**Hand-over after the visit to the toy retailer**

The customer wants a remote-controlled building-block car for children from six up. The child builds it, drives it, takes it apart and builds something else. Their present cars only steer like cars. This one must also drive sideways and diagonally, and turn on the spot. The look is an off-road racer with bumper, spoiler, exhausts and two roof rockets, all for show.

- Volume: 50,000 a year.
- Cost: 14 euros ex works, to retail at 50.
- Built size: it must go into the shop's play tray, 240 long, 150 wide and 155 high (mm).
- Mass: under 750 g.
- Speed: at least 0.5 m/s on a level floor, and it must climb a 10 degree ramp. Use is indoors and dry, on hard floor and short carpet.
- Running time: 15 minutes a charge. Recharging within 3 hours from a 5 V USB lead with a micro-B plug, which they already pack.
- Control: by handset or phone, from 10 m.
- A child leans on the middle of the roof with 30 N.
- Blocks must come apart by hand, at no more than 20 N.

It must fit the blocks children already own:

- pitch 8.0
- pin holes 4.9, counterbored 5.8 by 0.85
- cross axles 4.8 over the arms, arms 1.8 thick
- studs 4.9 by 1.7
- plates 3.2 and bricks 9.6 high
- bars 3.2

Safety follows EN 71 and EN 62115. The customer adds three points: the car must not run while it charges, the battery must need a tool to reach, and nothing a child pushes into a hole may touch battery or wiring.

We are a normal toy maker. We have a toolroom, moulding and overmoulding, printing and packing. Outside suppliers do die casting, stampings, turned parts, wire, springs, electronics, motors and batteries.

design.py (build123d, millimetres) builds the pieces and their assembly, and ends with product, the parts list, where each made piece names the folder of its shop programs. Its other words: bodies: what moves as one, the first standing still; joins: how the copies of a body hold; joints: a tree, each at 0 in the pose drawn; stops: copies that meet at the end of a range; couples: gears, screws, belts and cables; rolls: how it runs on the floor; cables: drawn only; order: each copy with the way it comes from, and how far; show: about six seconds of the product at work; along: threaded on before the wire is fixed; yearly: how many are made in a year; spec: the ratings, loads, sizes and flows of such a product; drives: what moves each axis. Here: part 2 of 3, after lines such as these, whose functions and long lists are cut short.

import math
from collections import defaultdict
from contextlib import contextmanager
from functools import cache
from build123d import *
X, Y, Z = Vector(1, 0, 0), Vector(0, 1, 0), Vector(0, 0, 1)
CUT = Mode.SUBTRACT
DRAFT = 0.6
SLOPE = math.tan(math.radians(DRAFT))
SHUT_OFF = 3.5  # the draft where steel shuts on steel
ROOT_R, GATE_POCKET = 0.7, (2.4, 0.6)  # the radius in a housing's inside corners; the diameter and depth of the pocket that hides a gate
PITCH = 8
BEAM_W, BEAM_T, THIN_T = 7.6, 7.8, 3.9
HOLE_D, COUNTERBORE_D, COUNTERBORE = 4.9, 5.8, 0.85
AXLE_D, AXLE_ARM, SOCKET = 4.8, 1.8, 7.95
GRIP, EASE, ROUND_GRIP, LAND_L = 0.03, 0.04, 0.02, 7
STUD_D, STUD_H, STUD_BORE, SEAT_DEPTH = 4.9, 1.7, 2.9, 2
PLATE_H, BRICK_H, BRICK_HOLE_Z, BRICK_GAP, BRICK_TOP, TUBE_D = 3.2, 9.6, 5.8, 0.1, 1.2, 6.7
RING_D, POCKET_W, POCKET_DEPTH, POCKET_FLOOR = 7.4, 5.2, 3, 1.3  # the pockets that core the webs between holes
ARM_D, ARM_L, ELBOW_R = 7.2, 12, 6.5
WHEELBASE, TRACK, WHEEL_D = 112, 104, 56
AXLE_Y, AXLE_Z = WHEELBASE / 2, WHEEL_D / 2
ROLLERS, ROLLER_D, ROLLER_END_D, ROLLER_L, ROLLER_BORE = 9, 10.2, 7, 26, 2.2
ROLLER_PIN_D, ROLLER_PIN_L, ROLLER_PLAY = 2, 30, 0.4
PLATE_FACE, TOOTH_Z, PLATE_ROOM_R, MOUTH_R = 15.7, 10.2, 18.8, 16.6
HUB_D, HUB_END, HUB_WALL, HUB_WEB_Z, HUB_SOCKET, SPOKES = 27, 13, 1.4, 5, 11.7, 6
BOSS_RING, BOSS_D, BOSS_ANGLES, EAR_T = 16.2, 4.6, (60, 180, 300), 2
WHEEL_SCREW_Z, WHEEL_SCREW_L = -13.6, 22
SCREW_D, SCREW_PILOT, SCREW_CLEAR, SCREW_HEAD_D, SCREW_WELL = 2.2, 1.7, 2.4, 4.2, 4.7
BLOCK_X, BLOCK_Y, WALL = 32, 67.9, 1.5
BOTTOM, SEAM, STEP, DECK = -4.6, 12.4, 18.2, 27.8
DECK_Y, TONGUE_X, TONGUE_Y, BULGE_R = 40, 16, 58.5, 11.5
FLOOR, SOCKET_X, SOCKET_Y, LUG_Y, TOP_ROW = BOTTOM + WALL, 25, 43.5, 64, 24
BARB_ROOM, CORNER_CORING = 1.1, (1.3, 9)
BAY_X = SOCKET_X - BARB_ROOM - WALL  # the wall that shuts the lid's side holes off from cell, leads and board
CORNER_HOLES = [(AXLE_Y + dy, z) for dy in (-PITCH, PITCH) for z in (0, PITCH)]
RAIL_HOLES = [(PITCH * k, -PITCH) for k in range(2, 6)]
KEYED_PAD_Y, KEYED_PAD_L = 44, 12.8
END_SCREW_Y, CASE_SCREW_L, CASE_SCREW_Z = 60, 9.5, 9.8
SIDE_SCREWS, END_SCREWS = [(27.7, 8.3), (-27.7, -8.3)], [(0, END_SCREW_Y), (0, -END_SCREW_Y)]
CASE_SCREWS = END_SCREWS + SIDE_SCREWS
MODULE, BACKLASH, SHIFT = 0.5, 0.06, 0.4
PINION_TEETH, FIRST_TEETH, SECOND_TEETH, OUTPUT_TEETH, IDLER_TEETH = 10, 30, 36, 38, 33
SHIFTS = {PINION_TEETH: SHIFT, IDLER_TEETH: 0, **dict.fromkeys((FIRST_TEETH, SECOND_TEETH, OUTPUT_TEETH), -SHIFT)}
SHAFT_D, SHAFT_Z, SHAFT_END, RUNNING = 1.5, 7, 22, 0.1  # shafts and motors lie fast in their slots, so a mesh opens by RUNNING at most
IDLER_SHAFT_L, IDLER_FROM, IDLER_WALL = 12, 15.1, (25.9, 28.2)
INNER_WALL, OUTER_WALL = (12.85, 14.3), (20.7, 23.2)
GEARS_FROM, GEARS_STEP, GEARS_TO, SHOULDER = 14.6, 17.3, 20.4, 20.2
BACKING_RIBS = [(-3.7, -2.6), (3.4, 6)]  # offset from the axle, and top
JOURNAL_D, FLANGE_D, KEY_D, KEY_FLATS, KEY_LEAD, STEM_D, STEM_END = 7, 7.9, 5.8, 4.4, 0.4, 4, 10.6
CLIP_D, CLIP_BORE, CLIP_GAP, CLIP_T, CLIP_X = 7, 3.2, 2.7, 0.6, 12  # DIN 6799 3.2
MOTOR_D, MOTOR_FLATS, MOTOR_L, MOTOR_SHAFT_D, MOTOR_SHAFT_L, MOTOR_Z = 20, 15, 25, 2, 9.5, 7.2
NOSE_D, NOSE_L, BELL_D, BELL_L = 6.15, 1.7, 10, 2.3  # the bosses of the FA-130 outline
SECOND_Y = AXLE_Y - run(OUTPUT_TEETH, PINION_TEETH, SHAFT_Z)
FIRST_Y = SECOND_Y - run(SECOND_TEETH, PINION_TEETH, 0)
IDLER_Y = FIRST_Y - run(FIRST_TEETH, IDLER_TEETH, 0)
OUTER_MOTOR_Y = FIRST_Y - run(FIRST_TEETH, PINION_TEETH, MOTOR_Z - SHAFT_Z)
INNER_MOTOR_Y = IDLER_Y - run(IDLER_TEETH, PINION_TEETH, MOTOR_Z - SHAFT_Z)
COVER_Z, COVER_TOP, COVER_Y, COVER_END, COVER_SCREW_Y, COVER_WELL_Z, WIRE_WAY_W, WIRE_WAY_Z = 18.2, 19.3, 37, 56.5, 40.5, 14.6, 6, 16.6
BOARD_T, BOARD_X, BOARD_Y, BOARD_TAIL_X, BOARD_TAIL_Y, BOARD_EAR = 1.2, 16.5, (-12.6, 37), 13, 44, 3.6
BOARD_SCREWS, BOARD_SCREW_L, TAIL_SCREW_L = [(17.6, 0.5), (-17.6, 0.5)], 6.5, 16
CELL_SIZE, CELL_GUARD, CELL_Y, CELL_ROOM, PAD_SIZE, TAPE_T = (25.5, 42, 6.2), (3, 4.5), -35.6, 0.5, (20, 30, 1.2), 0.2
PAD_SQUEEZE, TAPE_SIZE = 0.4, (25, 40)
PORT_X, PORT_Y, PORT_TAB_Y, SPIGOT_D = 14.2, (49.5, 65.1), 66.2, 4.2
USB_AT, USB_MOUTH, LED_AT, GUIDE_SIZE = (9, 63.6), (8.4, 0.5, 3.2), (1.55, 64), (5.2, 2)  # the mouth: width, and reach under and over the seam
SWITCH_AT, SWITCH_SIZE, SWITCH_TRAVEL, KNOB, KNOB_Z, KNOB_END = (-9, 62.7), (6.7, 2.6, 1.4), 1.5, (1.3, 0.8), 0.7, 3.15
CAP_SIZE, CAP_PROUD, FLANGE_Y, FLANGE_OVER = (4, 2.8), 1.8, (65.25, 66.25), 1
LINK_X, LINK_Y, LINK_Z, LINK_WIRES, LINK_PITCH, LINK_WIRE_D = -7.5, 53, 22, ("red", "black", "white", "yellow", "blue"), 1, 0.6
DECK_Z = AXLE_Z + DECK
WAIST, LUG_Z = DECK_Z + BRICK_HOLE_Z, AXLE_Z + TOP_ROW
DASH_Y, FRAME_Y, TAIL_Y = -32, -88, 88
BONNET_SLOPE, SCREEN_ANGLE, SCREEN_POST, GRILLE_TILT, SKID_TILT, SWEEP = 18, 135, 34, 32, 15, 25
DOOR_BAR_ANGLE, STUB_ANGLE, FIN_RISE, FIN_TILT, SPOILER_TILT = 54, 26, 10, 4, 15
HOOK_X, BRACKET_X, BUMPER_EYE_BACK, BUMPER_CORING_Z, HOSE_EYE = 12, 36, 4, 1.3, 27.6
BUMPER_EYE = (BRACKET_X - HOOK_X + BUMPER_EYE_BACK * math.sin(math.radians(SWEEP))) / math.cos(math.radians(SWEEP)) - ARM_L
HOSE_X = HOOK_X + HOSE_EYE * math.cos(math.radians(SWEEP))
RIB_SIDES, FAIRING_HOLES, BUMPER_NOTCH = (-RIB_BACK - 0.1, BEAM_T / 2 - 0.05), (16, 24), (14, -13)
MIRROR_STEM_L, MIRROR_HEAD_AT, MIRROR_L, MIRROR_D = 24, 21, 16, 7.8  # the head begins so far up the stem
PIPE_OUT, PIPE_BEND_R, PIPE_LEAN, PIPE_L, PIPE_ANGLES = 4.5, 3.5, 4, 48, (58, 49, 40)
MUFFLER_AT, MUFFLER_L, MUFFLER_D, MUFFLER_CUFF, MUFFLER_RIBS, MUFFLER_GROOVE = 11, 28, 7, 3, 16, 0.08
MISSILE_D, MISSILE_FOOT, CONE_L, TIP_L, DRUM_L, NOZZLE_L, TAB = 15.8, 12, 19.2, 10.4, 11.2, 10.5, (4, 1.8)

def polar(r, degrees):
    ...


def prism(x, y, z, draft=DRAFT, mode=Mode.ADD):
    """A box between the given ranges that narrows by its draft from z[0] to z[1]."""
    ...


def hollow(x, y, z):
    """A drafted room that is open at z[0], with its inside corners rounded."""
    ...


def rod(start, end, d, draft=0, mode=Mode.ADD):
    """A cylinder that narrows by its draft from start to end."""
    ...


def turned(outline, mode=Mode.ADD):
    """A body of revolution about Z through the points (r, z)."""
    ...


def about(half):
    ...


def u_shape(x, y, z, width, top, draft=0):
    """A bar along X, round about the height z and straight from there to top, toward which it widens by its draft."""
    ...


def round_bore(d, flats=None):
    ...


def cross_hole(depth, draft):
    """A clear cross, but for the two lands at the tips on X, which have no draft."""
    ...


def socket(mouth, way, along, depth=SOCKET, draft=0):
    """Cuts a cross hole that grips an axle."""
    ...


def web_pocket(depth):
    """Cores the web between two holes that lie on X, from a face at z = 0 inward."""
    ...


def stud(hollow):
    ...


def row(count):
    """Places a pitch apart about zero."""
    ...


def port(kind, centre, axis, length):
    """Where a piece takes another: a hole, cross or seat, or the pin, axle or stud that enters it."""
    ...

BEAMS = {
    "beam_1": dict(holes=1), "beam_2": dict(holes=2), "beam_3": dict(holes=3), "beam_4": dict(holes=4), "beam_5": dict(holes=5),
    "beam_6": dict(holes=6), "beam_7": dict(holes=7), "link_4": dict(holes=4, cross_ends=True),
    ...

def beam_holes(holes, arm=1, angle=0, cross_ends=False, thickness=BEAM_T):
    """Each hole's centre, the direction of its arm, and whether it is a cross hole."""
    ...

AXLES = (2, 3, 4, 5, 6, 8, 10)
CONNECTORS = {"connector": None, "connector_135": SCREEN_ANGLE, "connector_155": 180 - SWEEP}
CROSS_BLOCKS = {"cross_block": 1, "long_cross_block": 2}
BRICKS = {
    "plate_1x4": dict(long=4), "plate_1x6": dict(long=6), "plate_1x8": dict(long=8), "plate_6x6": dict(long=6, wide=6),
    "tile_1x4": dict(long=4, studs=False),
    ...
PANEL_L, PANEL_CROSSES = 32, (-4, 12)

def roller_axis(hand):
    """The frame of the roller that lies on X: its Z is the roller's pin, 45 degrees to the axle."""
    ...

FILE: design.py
# ---------------------------------------------------------------- gears; Z is the distance from the block's middle

def teeth(count):
    """Shifted involute teeth of 20 degrees, the first on X. The backlash comes off the wheels."""
    pitch, shift = MODULE * count / 2, SHIFTS[count] * MODULE
    base, root, tip = pitch * math.cos(math.radians(20)), pitch + shift - 1.25 * MODULE, pitch + shift + MODULE
    thickness = math.pi * MODULE / 2 + 2 * shift * math.tan(math.radians(20)) - (0 if count == PINION_TEETH else BACKLASH)

    def involute(r):
        angle = math.acos(min(base / r, 1))
        return math.tan(angle) - angle

    def half(r):
        return math.degrees(thickness / (2 * pitch) + involute(pitch) - involute(r))

    foot = max(base, root)
    with BuildSketch() as outline:
        with BuildLine():
            for k in range(count):
                turn = 360 * k / count
                for s in (-1, 1):
                    ThreePointArc(*(polar(r, turn + s * half(r)) for r in (foot, (foot + tip) / 2, tip)))
                    if foot > root:
                        Line(polar(root, turn + s * half(foot)), polar(foot, turn + s * half(foot)))
                Line(polar(tip, turn - half(tip)), polar(tip, turn + half(tip)))
                Line(polar(root, turn + half(foot)), polar(root, turn + 360 / count - half(foot)))
        make_face()
    return outline.sketch


def gate_ring(count):
    return MODULE * count / (3 if count == OUTPUT_TEETH else 4)


def gear(stages, bore, gate_side=0):
    """Toothed stages (teeth, from, to) on one bore, built from z = 0 at the gears' inner face.

    A wheel that runs close to a wall has its gate in a pocket, on its outer (1) or inner (-1) side.
    """
    with BuildPart() as part:
        for count, start, end in stages:
            if count:
                extrude(Pos(Z=start - GEARS_FROM) * teeth(count), end - start, Z)
            else:
                rod((0, 0, end - GEARS_FROM), (0, 0, start - GEARS_FROM), 3.6)
        add(Solid.extrude(bore.face(), Z * PITCH), mode=CUT)
        if gate_side:
            count, start, end = max(stages)
            face = Vector(gate_ring(count), 0, (end if gate_side > 0 else start) - GEARS_FROM)
            rod(face, face - Z * (gate_side * GATE_POCKET[1]), GATE_POCKET[0], 10, CUT)
    return part.part


def make_pinion():
    """It is pressed on with its gate toward the motor."""
    return gear([(PINION_TEETH, GEARS_STEP - 1.5, GEARS_TO)], round_bore(MOTOR_SHAFT_D - 0.05))


def make_first_gear():
    return gear([(PINION_TEETH, GEARS_FROM, GEARS_STEP + 0.2), (FIRST_TEETH, GEARS_STEP + 0.2, GEARS_TO)], round_bore(SHAFT_D + RUNNING), gate_side=1)


def make_second_gear():
    return gear([(SECOND_TEETH, GEARS_FROM, GEARS_STEP - 0.2), (PINION_TEETH, GEARS_STEP - 0.2, GEARS_TO)], round_bore(SHAFT_D + RUNNING), gate_side=-1)


def make_idler():
    return gear([(0, IDLER_FROM + 0.1, GEARS_STEP + 0.2), (IDLER_TEETH, GEARS_STEP + 0.2, GEARS_TO)], round_bore(SHAFT_D + RUNNING), gate_side=1)


@cache
def key(length, less=0, draft=0):
    """The sleeve's two flats and the round between them, from z = 0; with draft they narrow."""
    with BuildPart() as shape:
        rod((0, 0, 0), (0, 0, length), KEY_D - less, draft)
        prism(about(KEY_D), about((KEY_FLATS - less) / 2), (0, length), draft, Mode.INTERSECT)
    return shape.part


def make_output_gear():
    """Keyed on its sleeve by two flats, with a lead-in on the outer face."""
    with BuildPart() as part:
        add(gear([(OUTPUT_TEETH, GEARS_STEP + 0.2, SHOULDER)], round_bore(KEY_D - ROUND_GRIP, KEY_FLATS - ROUND_GRIP), gate_side=1))
        add(Plane(Z * (SHOULDER - GEARS_FROM), X, -Z) * key(KEY_LEAD, ROUND_GRIP - 2 * KEY_LEAD, 45), mode=CUT)
    return part.part


def make_output_sleeve():
    """The orange drive socket: a flange, a journal, two flats for its gear, and a stem that passes the inner wall and takes a clip behind it."""
    r, stem, groove, face = JOURNAL_D / 2, STEM_D / 2, (CLIP_X - 0.05, CLIP_X + CLIP_T), GEARS_STEP + 0.2 + KEY_LEAD
    with BuildPart() as part:
        turned([(0, STEM_END), (stem - 0.3, STEM_END), (stem, STEM_END + 0.3), (stem, groove[0]), (CLIP_BORE / 2, groove[0]), (CLIP_BORE / 2, groove[1]), (stem, groove[1]),
                (stem, SHOULDER), (r - 0.3, SHOULDER), (r, SHOULDER + 0.3), (r, BLOCK_X - 0.7), (FLANGE_D / 2, BLOCK_X - 0.7), (FLANGE_D / 2, BLOCK_X), (0, BLOCK_X)])
        add(Pos(Z=face) * key(SHOULDER - face))
        add(Plane(Z * face, X, -Z) * key(KEY_LEAD, 0, 25))
        socket((0, 0, BLOCK_X), -Z, X)
        rod((0, 0, BLOCK_X - SOCKET), (0, 0, SHOULDER + 0.6), 2.2, mode=CUT)
    return part.part


# ---------------------------------------------------------------- the motor block's case

CORNERS = [(s, e) for e in (-1, 1) for s in (1, -1)]  # side (+ left) and end (+ rear)


def has_idler(s, e):
    return s == e


def motor_y(s, e):
    return e * (INNER_MOTOR_Y if has_idler(s, e) else OUTER_MOTOR_Y)


def slots(s):
    """What lies in the gear walls of side s: y, height and width of its slot, and the slot's two ends."""
    inner, through = INNER_WALL[0] - 0.5, GEARS_FROM + 1
    shafts = [(e * y, SHAFT_Z, SHAFT_D, (inner, SHAFT_END + 0.1)) for e in (-1, 1) for y in (FIRST_Y, SECOND_Y)]
    idler = s * IDLER_Y, SHAFT_Z, SHAFT_D, (GEARS_STEP, IDLER_FROM + IDLER_SHAFT_L + 0.1)
    return [*shafts, idler, *[(motor_y(side, e), MOTOR_Z, NOSE_D if side == s else BELL_D, (inner, through)) for side, e in CORNERS]]


@cache
def side_hole(depth):
    """A pin hole along Z from a side face at z = 0."""
    with BuildPart() as shape:
        turned([(0, -0.5), (COUNTERBORE_D / 2, -0.5), (COUNTERBORE_D / 2, COUNTERBORE), (HOLE_D / 2, COUNTERBORE), (HOLE_D / 2, depth), (0, depth)])
    return shape.part


def side_holes(places, webs):
    """Cuts pin holes in both flanks, and a pocket in the web at each of the second places."""
    for spots, shape in ((places, side_hole(BLOCK_X - SOCKET_X + 0.4)), (webs, web_pocket(POCKET_DEPTH))):
        with Locations(*[Plane((s * BLOCK_X, y, z), Y, X * -s) for s in (1, -1) for y, z in spots]):
            add(shape, mode=CUT)


def ends(places):
    return [(e * y, z) for e in (1, -1) for y, z in places]


RAIL_WEBS, TOP_WEBS = ends([(y + PITCH / 2, z) for y, z in RAIL_HOLES[:-1]]), [(y, TOP_ROW) for y in row(2)]


def port_notches(lid):
    """The openings in the rear face, which lie on the seam: the socket's mouth, and in the lid the light guide's and the switch cap's."""
    width, under, over = USB_MOUTH
    notches = [(USB_AT[0], width, over), (0, GUIDE_SIZE[0] + 0.2, GUIDE_SIZE[1] + 0.1), (SWITCH_AT[0], CAP_SIZE[0] + SWITCH_TRAVEL + 0.4, CAP_SIZE[1] + 0.2)]
    with BuildPart() as shape:
        for x, wide, high in notches if lid else [(USB_AT[0], width, -under)]:
            half = wide / 2 + abs(high) * math.tan(math.radians(SHUT_OFF))
            prism((x - half, x + half), (BLOCK_Y - WALL - 0.5, BLOCK_Y + 0.5), (SEAM, SEAM + high), SHUT_OFF)
    return shape.part


def tub_hollow():
    """The room in the tub, less the gear walls, ribs and bosses that stand in it"""
    low = -BULGE_R
    grow = (SEAM - low) * SLOPE
    with BuildPart() as room:
        hollow(about(BLOCK_X - WALL), about(BLOCK_Y - WALL), (SEAM, FLOOR))
        for e in (1, -1):
            rod((-OUTER_WALL[0] - 1, e * AXLE_Y, 0), (OUTER_WALL[0] + 1, e * AXLE_Y, 0), 2 * BULGE_R - 2.5)
        for s in (1, -1):
            for wall in (INNER_WALL, OUTER_WALL):
                prism((s * (wall[0] - grow), s * (wall[1] + grow)), about(BLOCK_Y), (low, SEAM), mode=CUT)
            prism((s * (OUTER_WALL[1] - 1), s * BLOCK_X), about(3.2 + WALL), (low, SEAM), mode=CUT)
            prism((s * (IDLER_WALL[0] - grow), s * (IDLER_WALL[1] + grow)), (s * PITCH, s * (IDLER_Y + 3)), (low, SEAM), mode=CUT)
            prism((s * INNER_WALL[0], s * (IDLER_FROM - 0.2 + grow)), (s * (IDLER_Y - 3), s * (IDLER_Y + 3)), (low, SEAM), mode=CUT)
        for s, e in CORNERS:
            prism((s * (OUTER_WALL[1] - 1), s * BLOCK_X), (e * (SOCKET_Y - grow), e * BLOCK_Y), (low, SEAM), mode=CUT)
            for offset, top in BACKING_RIBS:  # they take the push when the sleeve goes into its gear
                prism((s * INNER_WALL[0], s * (GEARS_STEP + 0.05)), (e * (AXLE_Y + offset - 0.7), e * (AXLE_Y + offset + 0.7)), (low, top), mode=CUT)
        for y in (0, (INNER_MOTOR_Y + OUTER_MOTOR_Y) / 2, OUTER_MOTOR_Y + MOTOR_FLATS / 2 + 0.75):
            for e in (1, -1) if y else (1,):
                prism(about(PITCH), (e * y - 0.6, e * y + 0.6), (FLOOR, 4.5), mode=CUT)
        with Locations(*SIDE_SCREWS):
            prism(about(5.2), about(4.7), (low, SEAM), mode=CUT)
        for e in (1, -1):
            rod((0, e * END_SCREW_Y, low), (0, e * END_SCREW_Y, SEAM), 8.1, DRAFT, CUT)
            prism(about(0.8), (e * END_SCREW_Y, e * BLOCK_Y), (low, SEAM - 2), mode=CUT)
            rod((0, e * COVER_SCREW_Y, FLOOR), (0, e * COVER_SCREW_Y, SEAM), 5.4, DRAFT, CUT)
        prism(about(INNER_WALL[1] + 0.3), (PORT_Y[0] - 0.1, BLOCK_Y - WALL), (SEAM, SEAM - BOARD_T))  # the port board's seat
        rod((0, END_SCREW_Y, SEAM - BOARD_T), (0, END_SCREW_Y, SEAM), SPIGOT_D, 5, CUT)
    return room.part


def make_lower_shell():
    """The tub with its bulges and pin rails."""
    lean, low, (slit, deep) = (SEAM - BOTTOM) * SLOPE, -BULGE_R, CORNER_CORING
    with BuildPart() as part:
        with BuildSketch(Plane.YZ) as flank:
            Polygon((-BLOCK_Y, SEAM), (lean - BLOCK_Y, BOTTOM), (BLOCK_Y - lean, BOTTOM), (BLOCK_Y, SEAM), align=None)
            with Locations((AXLE_Y, 0), (-AXLE_Y, 0)):
                Circle(BULGE_R)
            fillet([corner for corner in flank.vertices() if abs(abs(corner.X) - AXLE_Y) < BULGE_R and abs(corner.Y - BOTTOM) < 0.01], ROOT_R)
        extrude(amount=BLOCK_X, both=True)
        for s, e in CORNERS:
            with BuildSketch(Plane.YZ.offset(s * (SOCKET_X - 0.2))) as rail:
                with Locations((e * (RAIL_HOLES[0][0] + RAIL_HOLES[-1][0]) / 2, BOTTOM)):
                    Rectangle(3 * PITCH + BEAM_W, PITCH + BEAM_W / 2 + BOTTOM, align=(Align.CENTER, Align.MAX))
                fillet(rail.vertices().group_by(Axis.Y)[0], BEAM_W / 2 - 0.1)
            extrude(amount=s * (BLOCK_X - SOCKET_X + 0.2))
        prism(about(SOCKET_X + 0.05), about(SOCKET_Y + 1), (low - 1, BOTTOM), mode=CUT)
        add(tub_hollow(), mode=CUT)
        with BuildPart(mode=CUT):  # room for the pins' barbs, open only underneath, and coring
            for s in (1, -1):
                for y in (0, *[e * (AXLE_Y + dy) for e in (1, -1) for dy in (-PITCH, PITCH - 0.2)]):
                    prism((s * (OUTER_WALL[1] + 0.1), s * (SOCKET_X + 0.2)), (y - 3.2, y + 3.2), (low, SEAM - WALL))
            for s, e in CORNERS:
                for y in (AXLE_Y - PITCH / 2, AXLE_Y + PITCH / 2):
                    prism((s * (SOCKET_X + 1.3), s * (BLOCK_X - WALL)), (e * (y - slit / 2), e * (y + slit / 2)), (SEAM, SEAM - deep))
                prism((s * (OUTER_WALL[1] - 0.6), s * (BLOCK_X - WALL)), (e * (AXLE_Y - 7), e * (AXLE_Y + 7)), (low, BOTTOM - 0.4))
        with BuildPart(mode=CUT):  # journals and slots
            for s, e in CORNERS:
                rod((s * BLOCK_X, e * AXLE_Y, 0), (s * (GEARS_STEP + 1), e * AXLE_Y, 0), JOURNAL_D + RUNNING)
                rod((s * BLOCK_X, e * AXLE_Y, 0), (s * (BLOCK_X - COUNTERBORE), e * AXLE_Y, 0), FLANGE_D + 0.4)
                rod((s * GEARS_STEP, e * AXLE_Y, 0), (s * (INNER_WALL[0] - 1), e * AXLE_Y, 0), STEM_D + RUNNING)
                u_shape((s * GEARS_STEP, s * (OUTER_WALL[1] + 1)), motor_y(s, e), MOTOR_Z, MOTOR_SHAFT_D + 1, SEAM, DRAFT)
            for s in (1, -1):
                for y, z, width, reach in slots(s):
                    u_shape([s * x for x in reach], y, z, width, SEAM, DRAFT)
                prism((s * (SOCKET_X + 1), s * BLOCK_X), about(2.3), about(2.3), 0)
            add(port_notches(lid=False))
        with Locations(*[Plane((s * BLOCK_X, e * AXLE_Y, PITCH), Z, X * -s) for s, e in CORNERS]):
            add(cross_hole(SOCKET, 0), mode=CUT)
        side_holes(ends(CORNER_HOLES + RAIL_HOLES) + [(0, PITCH)], RAIL_WEBS)
        with BuildPart(mode=CUT):
            for x, y in CASE_SCREWS:
                rod((x, y, low), (x, y, CASE_SCREW_Z), SCREW_WELL + 0.45, DRAFT)
                rod((x, y, CASE_SCREW_Z), (x, y, SEAM), SCREW_CLEAR)
            for e in (1, -1):
                rod((0, e * COVER_SCREW_Y, SEAM), (0, e * COVER_SCREW_Y, 3.9), SCREW_PILOT + 0.1, DRAFT)
                rod((0, e * COVER_SCREW_Y, BOTTOM), (0, e * COVER_SCREW_Y, 2.5), 2.8, DRAFT)
    return part.part


DECK_STUDS = [(x, y, DECK) for x in row(8) for y in row(10) if abs(x) > TONGUE_X or y < row(10)[-1]] + [(x, -y, DECK) for x in row(4) for y in (44, 52)]
STEP_STUDS = [(s * x, e * y, STEP) for s, e in CORNERS for x in (20, 28) for y in (44, 52, 60)]


def keyed_pad():
    """The notched block that stands before two plain studs on the rear tongue. It has no contacts"""
    with BuildPart() as shape:
        prism(about(KEYED_PAD_L / 2), about(STUD_D / 2), (0, STUD_H))
        with GridLocations(0, STUD_D, 1, 2):
            prism(about(1.6), about(1.4), (STUD_H, 0), mode=CUT)
    return shape.part


def make_upper_shell():
    """The studded lid: a deck, four low corners, a tongue and a lug at each end. No hole in its flanks opens into the case."""
    ceiling, drop, under = DECK - WALL, (STEP - SEAM) * SLOPE, TOP_ROW - BEAM_W / 2
    with BuildPart() as part:
        prism(about(BLOCK_X), about(BLOCK_Y), (SEAM, STEP))
        prism(about(BLOCK_X - drop), about(DECK_Y), (STEP, DECK))
        prism(about(TONGUE_X), about(TONGUE_Y), (STEP, DECK))
        for e in (1, -1):
            u_shape(about(BEAM_T / 2), e * LUG_Y, TOP_ROW, BEAM_W, STEP)
            prism(about(BEAM_T / 2), (e * (TONGUE_Y - 1), e * LUG_Y), (STEP, TOP_ROW + 1), 0)
        with BuildPart(mode=CUT):
            hollow(about(BLOCK_X - WALL), about(BLOCK_Y - WALL), (SEAM, STEP - WALL))
            hollow(about(BLOCK_X - WALL - 0.05), about(DECK_Y - WALL), (STEP - WALL - ROOT_R - 0.1, ceiling))
            hollow(about(TONGUE_X - WALL + 0.1), about(TONGUE_Y - WALL + 0.1), (STEP - WALL - 0.1, ceiling))
            prism(about(CELL_SIZE[0] / 2 + CELL_ROOM), [CELL_Y + y for y in about(CELL_SIZE[1] / 2)], (ceiling - ROOT_R, COVER_TOP + TAPE_T + CELL_SIZE[2] + PAD_SIZE[2] - PAD_SQUEEZE))
            for s in (1, -1):
                prism((s * (BAY_X - 0.1), s * BLOCK_X), about(2 * PITCH + BEAM_W / 2), (DECK, under), mode=CUT)
            for x, y in CASE_SCREWS:
                rod((x, y, TOP_ROW - 3.4), (x, y, SEAM), 5.2 if x else 5.6, DRAFT, CUT)
                if x:
                    prism((x, x * 1.2), (y - 2.1, y + 2.1), (TOP_ROW - 3.4, SEAM), mode=CUT)
        with BuildPart():  # ribs that reach into the tub and locate the lid
            for s, e in CORNERS:
                for y in (24, 36):
                    prism((s * (BLOCK_X - WALL - 2), s * (BLOCK_X - WALL + 0.3)), (e * y - 0.65, e * y + 0.65), (ceiling, SEAM))
                    prism((s * (BLOCK_X - WALL - 1.85), s * (BLOCK_X - WALL - 0.1)), (e * y - 0.5, e * y + 0.5), (SEAM, SEAM - 2), 3)
        side_holes([(y, TOP_ROW) for y in row(3)], TOP_WEBS)
        with BuildPart(mode=CUT):
            for s in (1, -1):  # room for the pins' barbs, open only on the deck, between its studs
                for y in row(3):
                    u_shape((s * (SOCKET_X - BARB_ROOM), s * SOCKET_X), y, TOP_ROW, COUNTERBORE_D, DECK + 0.05, DRAFT)
            for x, y in CASE_SCREWS:
                rod((x, y, SEAM), (x, y, CASE_SCREW_Z + CASE_SCREW_L + 0.6), SCREW_PILOT + 0.1, DRAFT)
            add(port_notches(lid=True))
        for s, e in CORNERS:
            socket((s * BLOCK_X, e * 2 * PITCH, TOP_ROW), X * -s, Y)
        for e in (1, -1):
            socket((-BEAM_T / 2, e * LUG_Y, TOP_ROW), X, Z, BEAM_T)
        with Locations(*[(x, KEYED_PAD_Y, DECK) for x in about(PITCH)]):
            add(keyed_pad())
        with Locations(*[(x, KEYED_PAD_Y + PITCH, DECK) for x in row(4)]):
            add(stud(False))
        with Locations(*DECK_STUDS, *STEP_STUDS):
            add(stud(True))
    return part.part


HOLD_DOWN = OUTER_WALL[0] + 0.1, SHAFT_END + 0.1  # the cover's outer ribs


def make_gear_cover():
    """Shuts the gear rooms, holds shafts, motors and port board down, and carries main board and cell"""
    fence, stop = CELL_SIZE[0] / 2 + 0.3, CELL_Y + CELL_SIZE[1] / 2 + CELL_ROOM
    with BuildPart() as part:
        prism(about(OUTER_WALL[1]), about(COVER_Y), (COVER_TOP, COVER_Z), 0)
        prism(about(INNER_WALL[1]), about(COVER_END), (COVER_TOP, COVER_Z), 0)
        for s in (1, -1):
            prism((0, s * (IDLER_WALL[1] - 0.4)), (s * (IDLER_Y - 2.5), s * (IDLER_Y + 2.5)), (COVER_TOP, COVER_Z), 0)
            ribs = INNER_WALL, HOLD_DOWN, (IDLER_WALL[0], IDLER_FROM + IDLER_SHAFT_L + 0.1)
            for wall, reach in zip(ribs, (about(COVER_END), about(COVER_Y), (s * (IDLER_Y - 2.5), s * (IDLER_Y + 2.5)))):
                prism([s * x for x in wall], reach, (COVER_Z, SEAM))
            lean = (COVER_Z - STEP + WALL) * SLOPE  # the outer ribs run on under the lid's low corners, which back them
            prism((s * (HOLD_DOWN[0] + lean), s * (HOLD_DOWN[1] - lean)), about(SECOND_Y + 3), (STEP - WALL, SEAM))
            with BuildPart():
                for y, z, width, (start, end) in slots(s):
                    for near, far in ribs:
                        if start <= near and far <= end and z + width / 2 < SEAM:
                            prism((s * (near + 0.1), s * (far - 0.1)), (y - width / 2 + 0.08, y + width / 2 - 0.08), (SEAM, z + width / 2))
            prism((s * fence, s * (fence + 1.2)), (-COVER_END + 0.2, -31), (COVER_TOP, COVER_TOP + 2.5))
        prism(about(6), (stop, stop + 1.1), (COVER_TOP, COVER_TOP + 2.5))
        for e in (1, -1):
            rod((0, e * COVER_SCREW_Y, COVER_Z), (0, e * COVER_SCREW_Y, SEAM), 7.4 if e < 0 else 5.4, DRAFT)
        for x, y in BOARD_SCREWS:
            rod((x, y, COVER_Z), (x, y, SEAM + 0.6), 2 * SCREW_D, DRAFT)
        with BuildPart(mode=CUT):
            for e in (1, -1):
                rod((0, e * COVER_SCREW_Y, SEAM), (0, e * COVER_SCREW_Y, COVER_TOP), SCREW_CLEAR + 0.15, DRAFT)
            rod((0, -COVER_SCREW_Y, COVER_TOP), (0, -COVER_SCREW_Y, COVER_WELL_Z), SCREW_WELL, DRAFT)
            for x, y in BOARD_SCREWS:
                rod((x, y, COVER_TOP), (x, y, SEAM + 0.6), SCREW_PILOT + 0.1, DRAFT)
            for s, e in CORNERS:
                prism((-s * 8.5, -s * (OUTER_WALL[1] + 1)), (motor_y(s, e) - WIRE_WAY_W / 2, motor_y(s, e) + WIRE_WAY_W / 2), (COVER_TOP, WIRE_WAY_Z))
            prism((LINK_X - 4.2, LINK_X + 4.2), (PORT_Y[0], COVER_END + 1), (COVER_TOP, COVER_Z), 0)
    return part.part


def flanged(size, slack):
    """Adds a nose that lies in a notch of the rear face, and the flange that keeps it in. It stands on the seam, with Y to the rear."""
    wide, high = size
    prism(about(wide / 2 + slack + FLANGE_OVER), FLANGE_Y, (-FLANGE_OVER, high + FLANGE_OVER), 0)
    prism(about(wide / 2), (FLANGE_Y[1], BLOCK_Y), (0, high), 0)


def make_switch_cap():
    """A ridged slider that is pushed on the switch's knob"""
    with BuildPart() as part:
        flanged(CAP_SIZE, SWITCH_TRAVEL - 0.3)
        with Locations(Plane((0, BLOCK_Y, CAP_SIZE[1] / 2), X, Y)):
            prism(about(CAP_SIZE[0] / 2), about(CAP_SIZE[1] / 2), (0, CAP_PROUD), 3)
            with GridLocations(1.4, 0, 2, 1):
                prism(about(0.45), about(CAP_SIZE[1]), (CAP_PROUD, CAP_PROUD - 0.4), 30, CUT)
        wide, high = ((size - ROUND_GRIP) / 2 for size in KNOB)
        prism(about(wide), (FLANGE_Y[0], SWITCH_AT[1] + KNOB_END), (KNOB_Z - high, KNOB_Z + high), 0, CUT)
    return part.part


def make_light_guide():
    """Brings the light of both lamps to the rear face"""
    with BuildPart() as part:
        flanged(GUIDE_SIZE, -0.4)
    return part.part


def board_outline():
    (front, rear), x, ear = BOARD_Y, BOARD_X, BOARD_EAR
    (right_x, right_y), (left_x, left_y) = BOARD_SCREWS
    return [(-x, front), (x, front), (x, right_y - ear), (right_x + ear, right_y - ear), (right_x + ear, right_y + ear), (x, right_y + ear), (x, rear), (BOARD_TAIL_X, rear),
            (BOARD_TAIL_X, BOARD_TAIL_Y), (-BOARD_TAIL_X, BOARD_TAIL_Y), (-BOARD_TAIL_X, rear), (-x, rear), (-x, left_y + ear), (left_x - ear, left_y + ear), (left_x - ear, left_y - ear), (-x, left_y - ear)]


BOARD_CORNER_R, BOARD_HOLES = 1, [*BOARD_SCREWS, (0, COVER_SCREW_Y)]


def bare_board(corners, radius, holes, d):
    with BuildPart() as part:
        with BuildSketch() as outline:
            Polygon(*corners, align=None)
            fillet(outline.vertices(), radius)
            with Locations(*holes):
                Circle(d / 2, mode=CUT)
        extrude(amount=BOARD_T)
    return part.part


def make_board():
    """The main board"""
    return bare_board(board_outline(), BOARD_CORNER_R, BOARD_HOLES, SCREW_CLEAR)


def make_port_board():
    """It lies on the gear walls, and is clamped on its spigot by the rear case screw. A tab carries the socket's mouth"""
    (front, rear), tab = PORT_Y, USB_AT[0] - USB_MOUTH[0] / 2 - 0.6
    corners = [(-PORT_X, front), (PORT_X, front), (PORT_X, PORT_TAB_Y), (tab, PORT_TAB_Y), (tab, rear), (-PORT_X, rear)]
    return bare_board(corners, 0.5, END_SCREWS[:1], SPIGOT_D + 0.2)


# ---------------------------------------------------------------- bought parts

TERMINAL_Y, TERMINAL_Z = 1.8, 1.8 - MOTOR_L


def make_motor():
    """Size 130, its front face at z = 0 and its two tags, bent low, on the +X side of the end cap."""
    with BuildPart() as part:
        extrude(round_bore(MOTOR_D, MOTOR_FLATS), MOTOR_L, -Z)
        rod((0, 0, 0), (0, 0, NOSE_L), NOSE_D)
        rod((0, 0, -MOTOR_L), (0, 0, -MOTOR_L - BELL_L), BELL_D)
        for y in (TERMINAL_Y, -TERMINAL_Y):
            prism((MOTOR_D / 2 - 1, MOTOR_D / 2 + 0.8), (y - 0.75, y + 0.75), (TERMINAL_Z - 0.2, TERMINAL_Z + 0.2), 0)
        rod((0, 0, -MOTOR_L), (0, 0, NOSE_L), MOTOR_SHAFT_D + 0.06, mode=CUT)
    return part.part


def make_rotor():
    with BuildPart() as part:
        rod((0, 0, 0.1 - MOTOR_L), (0, 0, MOTOR_SHAFT_L), MOTOR_SHAFT_D)
    return part.part


def steel_pin(d, length):
    with BuildPart() as part:
        rod((0, 0, 0), (0, 0, length), d)
        chamfer(part.edges().filter_by(GeomType.CIRCLE), d / 10)
    return part.part


def make_roller_pin():
    return steel_pin(ROLLER_PIN_D, ROLLER_PIN_L)


def make_gear_shaft():
    return steel_pin(SHAFT_D, 2 * SHAFT_END)


def make_idler_shaft():
    return steel_pin(SHAFT_D, IDLER_SHAFT_L)


def make_sleeve_clip():
    """An E-ring, open toward X."""
    with BuildPart() as part:
        with BuildSketch():
            Circle(CLIP_D / 2)
            Circle(CLIP_BORE / 2, mode=CUT)
            Polygon((0, -CLIP_GAP / 2), (1.2, -CLIP_GAP / 2), (CLIP_D / 2, -2), (CLIP_D / 2, 2), (1.2, CLIP_GAP / 2), (0, CLIP_GAP / 2), align=None, mode=CUT)
        extrude(amount=CLIP_T)
    return part.part


def screw(length):
    with BuildPart() as part:
        turned([(0, -length), (0.2, -length), (SCREW_D / 2, 1.76 - length), (SCREW_D / 2, 0), (SCREW_HEAD_D / 2, 0), (SCREW_HEAD_D / 2, 1.06), (1.4, 1.83), (0, 1.83)])
        for x, y in ((1.1, 0.25), (0.25, 1.1)):
            prism(about(x), about(y), (1.83, 0.8), 0, CUT)
    return part.part


def make_case_screw():
    return screw(CASE_SCREW_L)


def make_board_screw():
    return screw(BOARD_SCREW_L)


def make_tail_screw():
    return screw(TAIL_SCREW_L)


def make_wheel_screw():
    return screw(WHEEL_SCREW_L)


def pouch(size, edge):
    with BuildPart() as part:
        Box(*size, align=(Align.CENTER, Align.CENTER, Align.MIN))
        fillet(part.edges().filter_by(Axis.Y), edge)
    return part.part


def make_cell():
    """The pouch, with its protection board taped into the thinner end on +Y."""
    (wide, long, thick), (guard_l, guard_t) = CELL_SIZE, CELL_GUARD
    with BuildPart() as part:
        add(Pos(Y=-guard_l / 2) * pouch((wide, long - guard_l, thick), 1.5))
        add(Pos(Y=(long - guard_l) / 2) * pouch((wide, guard_l, guard_t), 1.5))
    return part.part


def make_cell_tape():
    """Holds the cell, and shields its pouch from the screw and the motor's tags below."""
    with BuildPart() as part:
        prism(about(TAPE_SIZE[0] / 2), about(TAPE_SIZE[1] / 2), (0, TAPE_T), 0)
    return part.part


def make_cell_pad():
    return pouch(PAD_SIZE, 0.2)


def make_switch():
    """Its knob comes out toward Y."""
    with BuildPart() as part:
        Box(*SWITCH_SIZE, align=(Align.CENTER, Align.CENTER, Align.MIN))
        prism(about((KNOB[0] + SWITCH_TRAVEL) / 2), (-0.8, SWITCH_SIZE[1]), [KNOB_Z + z for z in about(KNOB[1] / 2 + 0.03)], 0, CUT)
    return part.part


def make_switch_knob():
    with BuildPart() as part:
        prism(about(KNOB[0] / 2), (-0.77, KNOB_END), [KNOB_Z + z for z in about(KNOB[1] / 2)], 0)
    return part.part


# ---------------------------------------------------------------- where the pieces take one another

def brick_ports(long, wide=1, height=PLATE_H, studs=True, holes=0, hole_z=BRICK_HOLE_Z):
    cells = [(x, y) for x in row(long) for y in row(wide)]
    return ([port("seat", (*at, SEAT_DEPTH / 2), Z, SEAT_DEPTH) for at in cells] + [port("stud", (*at, height + STUD_H / 2), Z, STUD_H) for at in cells if studs]
            + [port("hole", (x, 0, hole_z), Y, BEAM_T) for x in row(holes)])


def arm_port(angle):
    return port("cross", polar(PITCH, angle), polar(1, angle), BEAM_T)


EYE, BUTT = port("hole", (0, 0, 0), Z, BEAM_T), port("cross", X * 4, X, BEAM_T)
PORTS = {
    **{name: [port("cross" if is_cross else "hole", at, Z, form.get("thickness", BEAM_T)) for at, _, is_cross in beam_holes(**form)] for name, form in BEAMS.items()},
    **{name: brick_ports(**form) for name, form in BRICKS.items()},
    **{name: [EYE, arm_port(0), *([arm_port(angle)] if angle else [])] for name, angle in CONNECTORS.items()},
    **{name: [port("cross", (0, 0, 0), Y, BEAM_T), *[port("hole", X * (PITCH * (k + 1)), Z, BEAM_T) for k in range(holes)]] for name, holes in CROSS_BLOCKS.items()},
    **{f"axle_{n}": [port("axle", (0, 0, 0), Z, PITCH * n)] for n in AXLES},
    **{f"fairing_{hand}": [BUTT, *[port("hole", X * x, Y, BEAM_T) for x in FAIRING_HOLES]] for hand in ("left", "right")},
    **{f"bonnet_side_{hand}": [BUTT] for hand in ("left", "right")},

    **{f"bumper_corner_{hand}": [BUTT, port("hole", (BUMPER_EYE, 0, -BUMPER_EYE_BACK), Y, BEAM_T), port("hole", X * HOSE_EYE, Y, BEAM_T)] for hand in ("left", "right")},
    "pin": [port("pin", (0, 0, 0), Z, 16), port("bore", (0, 0, 0), Z, 16)], "long_pin": [port("pin", Z * -4, Z, 8), port("shank", Z * 4, Z, 8), port("pin", Z * 12, Z, 8), port("bore", Z * 4, Z, 24)],
    "short_pin": [port("pin", Z * -4, Z, 8), port("stud", Z * 2, Z, 4)], "medium_pin": [port("pin", Z * -12, Z, 8), port("shank", Z * -4, Z, 8), port("stud", Z * 2, Z, 4)],
    "stud_pin": [port("pin", Z * -4, Z, 8), port("stud", Z, Z, 2), port("bore", Z * -3, Z, 10)],
    "axle_pin": [port("pin", Z * -4, Z, 8), port("axle", Z * 4, Z, 8)], "long_axle_pin": [port("pin", Z * -12, Z, 8), port("shank", Z * -4, Z, 8), port("axle", Z * 4, Z, 8)],
    "spacer": [EYE], "bush": [port("cross", (0, 0, 0), Z, 8)], "half_bush": [port("cross", (0, 0, 0), Z, 4)], "sleeve": [port("cross", (0, 0, 0), Z, 16)], "elbow": [arm_port(0), arm_port(90)],
    "lamp": [port("pin", Z * -4, Z, 8)], "lens": [port("bar", Z * -4, Z, 6)], "slope": [port("seat", Z, Z, 2)], "tip": [port("seat", Z, Z, 2), port("cross", Z * (SOCKET / 2), Z, SOCKET)],
    "bonnet_panel": [port("cross", X * x, Y, 16) for x in PANEL_CROSSES],
    "mirror_stem": [port("bar", Z * (MIRROR_STEM_L / 2), Z, MIRROR_STEM_L)], "mirror": [port("bore", Z * 2, Z, 4)],
    "hose": [port("axle", Vector(s * HOSE_X, 0) + way * 4, way, 8) for s in (1, -1) for way in [Vector(*polar(1, 90 - s * (90 - SWEEP)))]],
    "pipe": [port("pin", X * -4, X, 8), port("bar", X * PIPE_OUT + Vector(*polar(PIPE_L / 2, 90 - PIPE_LEAN)), polar(1, 90 - PIPE_LEAN), PIPE_L)], "muffler": [port("bore", Z * (MUFFLER_L / 2), Z, MUFFLER_L)],
    "steering_wheel": [port("cross", (0, 0, 0), Z, 8)], "nose_cone": [port("stud", Z * (-CONE_L - 1), Z, 2), port("cross", Z * (4 - CONE_L), Z, 6)],
    "missile_collar": [port("cross", Z * 4, Z, 3), port("seat", (MISSILE_FOOT - 1, 0, 4), X, 2)],
    "missile_tail": [port("cross", Z * (DRUM_L - 1.5), Z, 3), *[port("bar", (x, y, DRUM_L + 1.5), Z, 3) for x in row(2) for y in row(2)]], "nozzle": [port("bore", Z * 1.5, Z, 3)],
    "hub": [port("cross", Z * (HUB_SOCKET / 2 - PLATE_FACE), Z, HUB_SOCKET)], "output_sleeve": [port("cross", Z * (BLOCK_X - 4), Z, 8)],
    "lower_shell": [port("hole", (s * (BLOCK_X - 4), y, z), X, 8) for s in (1, -1) for y, z in ends(CORNER_HOLES)],
    "upper_shell": [port("hole", (s * (BLOCK_X - 4), y, TOP_ROW), X, 8) for s in (1, -1) for y in row(3)] + [port("stud", Vector(at) + Z, Z, 2) for at in DECK_STUDS + STEP_STUDS]
    + [port("cross", (0, y, TOP_ROW), X, BEAM_T) for y in about(LUG_Y)],
}
FITS = {("pin", "hole"): "snap", ("shank", "hole"): "press", ("axle", "cross"): "press", ("stud", "seat"): "press", ("stud", "hole"): "press", ("bar", "bore"): "press"}
COLOURS = {"Black": "#1d1d1f plastic", "Grey": "#8b8d90 plastic", "Silver": "#b9bbbe plastic", "Red": "#d4161c plastic", "White": "#f4f4f2 plastic",
           "Orange": "#ee7f12 plastic", "Amber": "#d39a2e plastic", "Blue": "#2673c4 plastic", "Clear": "clear"}
FLAT = {*BEAMS, *CONNECTORS, "elbow", "pipe"}  # mirrored by turning over; the others by turning round

places, bodies, joins, order, taken = defaultdict(list), defaultdict(list), [], [], []
pages = [order]


def shape_of(name):
    colour, _, rest = name.partition(" ")
    return (rest if colour in COLOURS else name).lower().replace(" ", "_")


def put(name, at, along=X, up=Z, way=Z, travel=20, body=None):
    """One copy with its X along and its Z up, fitted from the given way. Returns its name."""
    frame = Plane(at, along, up)
    places[name].append(frame.location)
    copy = f"{name}-{len(places[name])}"
    pages[-1].append({"put": [copy], "from": list(Vector(way)), "travel": travel})
    taken.extend((copy, kind, frame.from_local_coords(a), frame.from_local_coords(b)) for kind, a, b in PORTS.get(shape_of(name), []))
    if body:
        bodies[body].append(copy)
    return copy


@contextmanager
def aside(name, way, travel=30):
    """What is put inside this is built in the hand, and then fitted as one."""
    pages.append(steps := [])
    yield
    pages.pop()
    pages[-1] += [{"group": name, "steps": steps}, {"put": ["@" + name], "from": list(Vector(way).normalized()), "travel": travel}]


def mirrored(v, s):
    return Vector(s * Vector(v).X, Vector(v).Y, Vector(v).Z)


BOTH = (1, -1)


def pair(name, at, along=X, up=Z, way=Z, travel=20, sides=BOTH):
    """A copy as given for the left side, and its mirror image on the right."""
    twin = name.replace(" left", " right") if name.endswith(" left") else name.replace(" right", " left")
    for s in sides:
        over = s if shape_of(name) in FLAT else 1
        put(name if s > 0 else twin, mirrored(at, s), mirrored(along, s), mirrored(up, s) * over, mirrored(way, s), travel)


def layer(name, x, at, along=(1, 0), arm=None, way=X, travel=20, sides=BOTH):
    """Beams with their holes across the car, at x to each side: at, along and arm are (y, z)."""
    along = Vector(0, *along)
    pair(name, (x, *at), along, along.cross(Vector(0, *arm)) if arm else X, way, travel, sides)


def pins(name, x, *spots, point=X, way=X, travel=20, sides=BOTH):
    """Pins across the car with their collars at x."""
    for at in spots:
        pair(name, (x, *at), Y, point, way, travel, sides)


def step(at, way, count):
    return at[0] + way[0] * PITCH * count, at[1] + way[1] * PITCH * count


def fitted():
    """The joins of all pins, axles, studs and bars that stand in a hole made for them."""
    lines, found = defaultdict(list), {}
    for copy, kind, a, b in taken:
        lines[kind].append((copy, tuple(a), tuple(b), tuple((a + b) / 2), (b - a).length))
    for (male, female), how in FITS.items():
        for peg, a, b, centre, length in lines[male]:
            for host, c, d, middle, depth in lines[female]:
                if peg != host and math.dist(centre, middle) < (length + depth) / 2 - 1:
                    axis = (Vector(b) - Vector(a)).normalized()
                    if all((Vector(p) - Vector(a)).cross(axis).length < 0.1 for p in (c, d)):
                        found[peg, host] = how if depth > THIN_T + 1 else "press"
    return [[peg, host, how] for (peg, host), how in found.items()]


# ---------------------------------------------------------------- the motor block, as the factory builds it

ORIGIN = Z * AXLE_Z
WHEEL_NAMES = dict(zip(CORNERS, ("front left", "front right", "rear left", "rear right")))
WHEEL_TURN = {-1: 115, 1: 47}  # the first roller's angle from the rear, over the top
joints, couples, motors = [], [], {}


def spoke(degrees):
    return Vector(0, *polar(1, degrees))


def hinge(name, at, axis=X, on="frame"):
    joints.append({"name": name, "type": "hinge", "on": on, "moves": name, "at": list(at), "axis": list(axis)})


def train(s, e):
    """One drive's gears from the wheel back: name, centre, turn, the teeth that drive, and the teeth that are driven."""
    rows = [("White output gear", (e * AXLE_Y, 0), 0, OUTPUT_TEETH), ("White second gear", (e * SECOND_Y, SHAFT_Z), PINION_TEETH, SECOND_TEETH),
            ("White first gear", (e * FIRST_Y, SHAFT_Z), PINION_TEETH, FIRST_TEETH), *[("White idler", (e * IDLER_Y, SHAFT_Z), IDLER_TEETH, IDLER_TEETH)] * has_idler(s, e),
            ("White pinion", (motor_y(s, e), MOTOR_Z), PINION_TEETH, 0)]
    turns = [WHEEL_TURN[e]]
    for (_, a, _, driven), (_, b, driving, _) in zip(rows, rows[1:]):
        line = math.degrees(math.atan2(b[1] - a[1], b[0] - a[0]))
        turns.append(line + 180 + 180 / driving - (turns[-1] - line) * driven / driving)
    return {name: (ORIGIN + Vector(0, *at), turn, driving, driven) for (name, at, driving, driven), turn in zip(rows, turns)}


TRAINS, gears = {corner: train(*corner) for corner in CORNERS}, defaultdict(dict)


def fit_gear(name, s, e):
    at, turn = TRAINS[s, e][name][:2]
    body = f"{WHEEL_NAMES[s, e]} " + {"White output gear": "wheel", "White pinion": "rotor"}.get(name, name.removeprefix("White "))
    gears[s, e][name] = put(name, at + X * (s * GEARS_FROM), spoke(turn), X * s, X * s, 10, body), body
    hinge(body, at + X * (s * (TRACK / 2 if body.endswith("wheel") else GEARS_STEP)))
    return gears[s, e][name][0]


def build_block():
    put("Silver lower shell", ORIGIN)
    with aside("gear trains", Z):  # meshed in a fixture and lowered as one
        for e in (-1, 1):
            for name, y in (("White second gear", SECOND_Y), ("White first gear", FIRST_Y)):
                put("Gear shaft", ORIGIN + Vector(-SHAFT_END, e * y, SHAFT_Z), Y, X)
                for s in BOTH:
                    fit_gear(name, s, e)
            put("Idler shaft", ORIGIN + Vector(e * IDLER_FROM, e * IDLER_Y, SHAFT_Z), Y, X * e)
            fit_gear("White idler", e, e)
        for s, e in CORNERS:
            fit_gear("White output gear", s, e)
            at = ORIGIN + Vector(s * MOTOR_L / 2, motor_y(s, e), MOTOR_Z)
            motors[s, e] = put("Motor", at, Z, X * s), put("Rotor", at, Z, X * s, body=f"{WHEEL_NAMES[s, e]} rotor")
            pages[-1][-2:] = [{"put": list(motors[s, e]), "from": [0, 0, 1], "travel": 30}]
            joins.append([motors[s, e][1], fit_gear("White pinion", s, e), "press"])
    for s, e in CORNERS:
        sleeve = put("Orange output sleeve", ORIGIN + Y * (e * AXLE_Y), spoke(WHEEL_TURN[e]), X * s, X * s, 22, f"{WHEEL_NAMES[s, e]} wheel")
        clip = put("Sleeve clip", ORIGIN + Vector(s * CLIP_X, e * AXLE_Y), -Z, X * s, Z, 16, f"{WHEEL_NAMES[s, e]} wheel")
        joins.extend([[sleeve, gears[s, e]["White output gear"][0], "press"], [clip, sleeve, "snap"]])
        names = list(TRAINS[s, e])
        for driven, driving in zip(names, names[1:]):
            (wheel, leader), (pinion, follower) = gears[s, e][driven], gears[s, e][driving]
            couples.append({"follows": follower, "drive": leader, "ratio": -TRAINS[s, e][driven][3] / TRAINS[s, e][driving][2], "between": [pinion, wheel]})
    seam, knob_at = ORIGIN + Z * SEAM, Vector(SWITCH_AT) + X * (SWITCH_TRAVEL / 2)
    with aside("port board", Z):
        port_board = put("Port board", seam - Z * BOARD_T)
        switch = put("Switch", seam + Vector(SWITCH_AT)), put("Switch knob", seam + knob_at, body="switch")
        pages[-1][1:] = [{"put": list(switch), "from": [0, 0, 1], "travel": 10}]
        cap = put("Black switch cap", seam + X * knob_at.X, way=Y, travel=5, body="switch")
    joints.append({"name": "switch", "type": "slide", "on": "frame", "moves": "switch", "at": list(seam + knob_at + Z * KNOB_Z), "axis": [-1, 0, 0], "range": [0, SWITCH_TRAVEL], "holds_by": list(switch)})
    joins.extend([[switch[0], port_board, "solder"], [cap, switch[1], "press"]])
    put("Clear light guide", seam)
    cover = put("Black gear cover", ORIGIN)
    put("Case screw", ORIGIN + Vector(0, -COVER_SCREW_Y, COVER_WELL_Z))
    top = ORIGIN + Z * (COVER_TOP + BOARD_T)
    put("Board", ORIGIN + Z * COVER_TOP)
    put("Tail screw", top + Y * COVER_SCREW_Y)
    for at in BOARD_SCREWS:
        put("Board screw", top + Vector(at))
    tape, cell, pad = (put(name, ORIGIN + Vector(0, CELL_Y, COVER_TOP + z)) for name, z in (("Cell tape", 0), ("Cell", TAPE_T), ("Cell pad", TAPE_T + CELL_SIZE[2])))
    joins.extend([[tape, cover, "glue"], [cell, tape, "glue"], [pad, cell, "glue"]])  # tape and pad are self-adhesive and peel off
    put("Silver upper shell", ORIGIN)
    for at in CASE_SCREWS:
        put("Case screw", ORIGIN + Vector(*at, CASE_SCREW_Z), X, -Z, -Z, 32)


def build_wheel(s, e):
    """Top rollers point to the middle of the car."""
    name, hand, out = f"{WHEEL_NAMES[s, e]} wheel", -s * e, X * s
    wheel, word = Plane(ORIGIN + Vector(s * TRACK / 2, e * AXLE_Y), spoke(WHEEL_TURN[e]), out), "left" if hand > 0 else "right"
    for piece, x in (("Black axle 3", BLOCK_X + PITCH / 2), ("Grey half bush", BLOCK_X + PITCH / 4 + 0.2)):
        put(piece, ORIGIN + Vector(s * x, e * AXLE_Y), wheel.x_dir, out, out, 30, name)
    with aside(name, out):
        plate = put(f"Red outer plate {word}", wheel.origin, wheel.x_dir, out, body=name)
        put("Black hub", wheel.origin, wheel.x_dir, out, -out, 30, name)
        for k in range(ROLLERS):
            frame, roller = Plane(wheel.location * Rot(Z=360 * k / ROLLERS) * roller_axis(hand).location), f"{WHEEL_NAMES[s, e]} roller {k + 1}"
            with aside(roller, frame.x_dir - out, 20):
                joins.append([put("Roller pin", frame.offset(-ROLLER_PIN_L / 2).origin, frame.x_dir, frame.z_dir, body=name), plate, "press"])
                core, tread = (put(piece, frame.origin, frame.x_dir, frame.z_dir, frame.z_dir, 35, roller) for piece in ("Black roller core", "Black roller"))
                joins.append([tread, core, "overmould"])  # the two come out of the mould as one, and go on the pin together
            pages[-1][-1] = {"put": ["@" + roller], "path": [list(out * -4.5), list(frame.x_dir * 20)]}
            hinge(roller, frame.origin, frame.z_dir, name)
        put(f"Red inner plate {word}", wheel.origin, wheel.x_dir, -out, -out, 20, name)
        for angle in BOSS_ANGLES:
            put("Wheel screw", wheel.from_local_coords((*polar(BOSS_RING, angle), WHEEL_SCREW_Z)), wheel.x_dir, -out, -out, 24, name)


# ---------------------------------------------------------------- the car, as a child builds it

UP, DOWN, FRONT, REAR = (0, 1), (0, -1), (-1, 0), (1, 0)
FALLING = (0.6, -0.8)
BRACE = (DASH_Y, LUG_Z)  # the knee of the beam that ties a front wing to the block


def back(way):
    return -way[0], -way[1]


def build_front_frame():
    """Two bricks on the block's front corners carry posts for the grille, brackets for the bumper, and the skids."""
    top, neck, upper, lower, _, foot = ((FRAME_Y, LUG_Z - PITCH * k) for k in range(6))
    toe, tilt = step(foot, FRONT, 1), spoke(180 + GRILLE_TILT)
    with aside("front frame", Z):
        put("Black long pin", (4, *foot), Y, -X)
        put("Black beam 2", (0, *toe), Y, X, -X, 30)
        pair("Black angle beam 2x5", (8, *foot), Z, Z.cross(-Y), X, sides=(1,))
        put("Black long pin", (4, *neck), Y, -X, -X)
        put("Black cross block", Vector(0, *neck) + tilt * PITCH, -tilt, X, -X)
        put("Black axle 10", (0, *lower), Y, X, X, 55)
        put("Black long cross block", (0, *lower), -Y, Z, -X, 50)
        pair("Black angle beam 2x5", (8, *foot), Z, Z.cross(-Y), X, 45, (-1,))
        put("Black axle 8", (0, *upper), Y, X, X, 50)
        pins("Black pin", 12, toe)
        layer("Grey angle beam 2x4", 16, toe, UP, REAR)
        for at in (upper, lower):
            pair("Black bush", (16, *at), Y, X, X, 30)
            pins("Black axle pin", 20, step(at, FRONT, 1))
            layer("Black thin link 2", 22, at, FRONT, travel=30)
        for s in BOTH:
            with aside(f"front carrier {s:+}", X * s):
                pair("Black holed brick 1x4", (20, -LUG_Y, AXLE_Z + STEP), Y, sides=(s,))
                pins("Black pin", 24, step(top, REAR, 2), sides=(s,))
                layer("Black angle beam 4x4", 28, top, DOWN, REAR, sides=(s,))
        pair("Black cross block", (BRACKET_X, *lower), -Y, Z, X)
        bar = Vector(0, *step(upper, FRONT, 2))
        put("Black pin", bar - Z * 4)
        put("Black beam 3", bar - X * PITCH)
        pair("Black axle pin", (20, *foot), spoke(SKID_TILT), X, X)
        pair("White fairing left", (20, *foot), X, spoke(90 + SKID_TILT), X)
    put("Black axle 8", (0, -LUG_Y, LUG_Z), Y, X, X, 70)
    build_bumper(Vector(BRACKET_X, *step(upper, FRONT, 1)))
    normal = spoke(90 + GRILLE_TILT)
    pivot = Vector(0, *neck) + tilt * PITCH + normal * (1.5 * PITCH)
    arm = X * math.cos(math.radians(SWEEP / 2)) - tilt * math.sin(math.radians(SWEEP / 2))
    with aside("grille", normal):
        put("Black connector 155", pivot, mirrored(arm, -1), -normal)
        put("Black axle pin", pivot - normal * 4, X, -normal, -normal)
        put("Black half bush", pivot - normal * 6, X, normal, -normal)
        for name, at in (("Black axle 4", 20), ("Black sleeve", 20), ("Black sleeve", 36), ("Red axle 2", 44), ("Amber tip", 44)):
            pair(name, pivot + arm * at, normal, arm, arm, 45)


def build_bumper(mount):
    """Tow loop, white corners and the bowed hose."""
    out = Vector(*polar(1, SWEEP))
    ahead = out.cross(Z)
    butt = mount - out * BUMPER_EYE + ahead * BUMPER_EYE_BACK
    hook, hose = butt - out * ARM_L, butt + out * HOSE_EYE + Z * PITCH
    loop = hook - Z * (4 + ARM_L)
    pair("Black pin", mount - Z * 4)
    with aside("bumper", Z, 50):
        put("Black axle 2", mirrored(hook, 0), Y, X)
        pair("Black connector 155", hook, -X, -Z, X)
        pair("Black axle 2", butt, Z, out, out)
        pair("White bumper corner left", butt, out, ahead, out)
        pair("Black axle pin", hook - Z * 4, X, -Z, -Z)
    with aside("tow loop", -Z, 12):
        put("Red axle 2", mirrored(loop, 0), Y, X)
        pair("Red elbow", loop, -X, Y, X)
    pair("Black pin", hose - Z * 4)
    with aside("hose", Z):
        put("Red hose", mirrored(hose - out * ARM_L, 0))
        pair("Grey connector", hose, -out, Z, out)


def build_tail():
    """Two bricks on the block's rear corners carry the tail bar, and posts on which the fins swivel."""
    corner = (TAIL_Y, LUG_Z)
    foot, down, aft = step(corner, DOWN, 2), spoke(FIN_TILT - 90), spoke(FIN_TILT)
    swivel = Vector(20, *foot) + down * PITCH + aft * PITCH
    out = X * math.cos(math.radians(FIN_RISE)) - down * math.sin(math.radians(FIN_RISE))
    with aside("tail", Z):
        put("Black sleeve", (0, *corner), Y, X)
        pair("Black axle 2", (8, *corner), Y, X, X)
        pair("Black sleeve", (16, *corner), Y, X, X)
        for s in BOTH:
            with aside(f"rear carrier {s:+}", X * s):
                pair("Black holed brick 1x4", (20, LUG_Y, AXLE_Z + STEP), Y, sides=(s,))
                pins("Black pin", 24, step(corner, FRONT, 2), step(corner, FRONT, 4), sides=(s,))
                layer("Black angle beam 3x5", 28, corner, FRONT, DOWN, sides=(s,))
                pins("Black axle pin", 24, corner, point=-X, way=-X, sides=(s,))
                pair("Black axle pin", (24, *foot), down, -X, -X, sides=(s,))
                pair("Black cross block", (20, *foot), down, aft, -X, 10, (s,))
        pair("Black pin", swivel - aft * 4, X, aft, aft)
        for s in BOTH:
            with aside(f"tail fin {s:+}", aft):
                pair("Grey connector", swivel, out, aft, sides=(s,))
                pair("Black axle 2", swivel + out * ARM_L, aft, out, out, sides=(s,))
                pair("Grey fairing right", swivel + out * ARM_L, out, aft, out, sides=(s,))
    put("Black axle 6", (0, LUG_Y, LUG_Z), Y, X, X, 60)


def build_base():
    """Floor, seat, the holed bricks along the deck's edges, and the rails that are pinned to them."""
    for y in (-28, -20, -12, -4):
        put("Black tile 1x4", (0, y, DECK_Z))
    pair("Black tile 1x4", (20, -16, DECK_Z), Y)
    corner = (24, WAIST)
    with aside("seat", Z):
        put("Red angle beam 3x5", (0, *corner), Z, X)
        for count in (1, 4):
            put("Black long pin", (4, *step(corner, UP, count)), Y, -X, X, 25)
        layer("Black angle beam 3x5", 8, corner, UP, FRONT)
        pins("Black short pin", 12, step(corner, FRONT, 1))
        layer("Black thin link 3", 14, corner, FRONT)
        pins("Black axle pin", 16, corner, step(corner, FRONT, 2), point=-X)
        pair("Black holed brick 1x6", (20, 24, DECK_Z), Y, Z, X)
    for name, y, tile in (("Black holed brick 1x4", 0, 0), ("Black holed brick 1x6", 40, 32)):
        pair(name, (28, y, DECK_Z), Y)
        pair("Black tile 1x4", (28, tile, DECK_Z + BRICK_H), Y)
    front, above = (DASH_Y + PITCH, WAIST), (DASH_Y + PITCH, WAIST + PITCH)
    pins("Black pin", 32, *[(y, WAIST) for y in (-8, 0, 8, 24, 32, 56)], (-8, LUG_Z), (0, LUG_Z))
    for s in BOTH:
        with aside(f"dash post {s:+}", X * s):
            layer("Grey angle beam 2x4", 36, front, REAR, UP, sides=(s,))
            pins("Black long pin", 32, front, above, way=-X, travel=25, sides=(s,))
            layer("Grey angle beam 2x3", 28, step(above, UP, 1), DOWN, FRONT, -X, sides=(s,))
    layer("Grey angle beam 2x3", 36, corner, FRONT, UP)
    layer("Grey beam 5", 36, (32, WAIST))
    layer("Grey bent beam 3x5", 36, BRACE, REAR, back(FALLING))
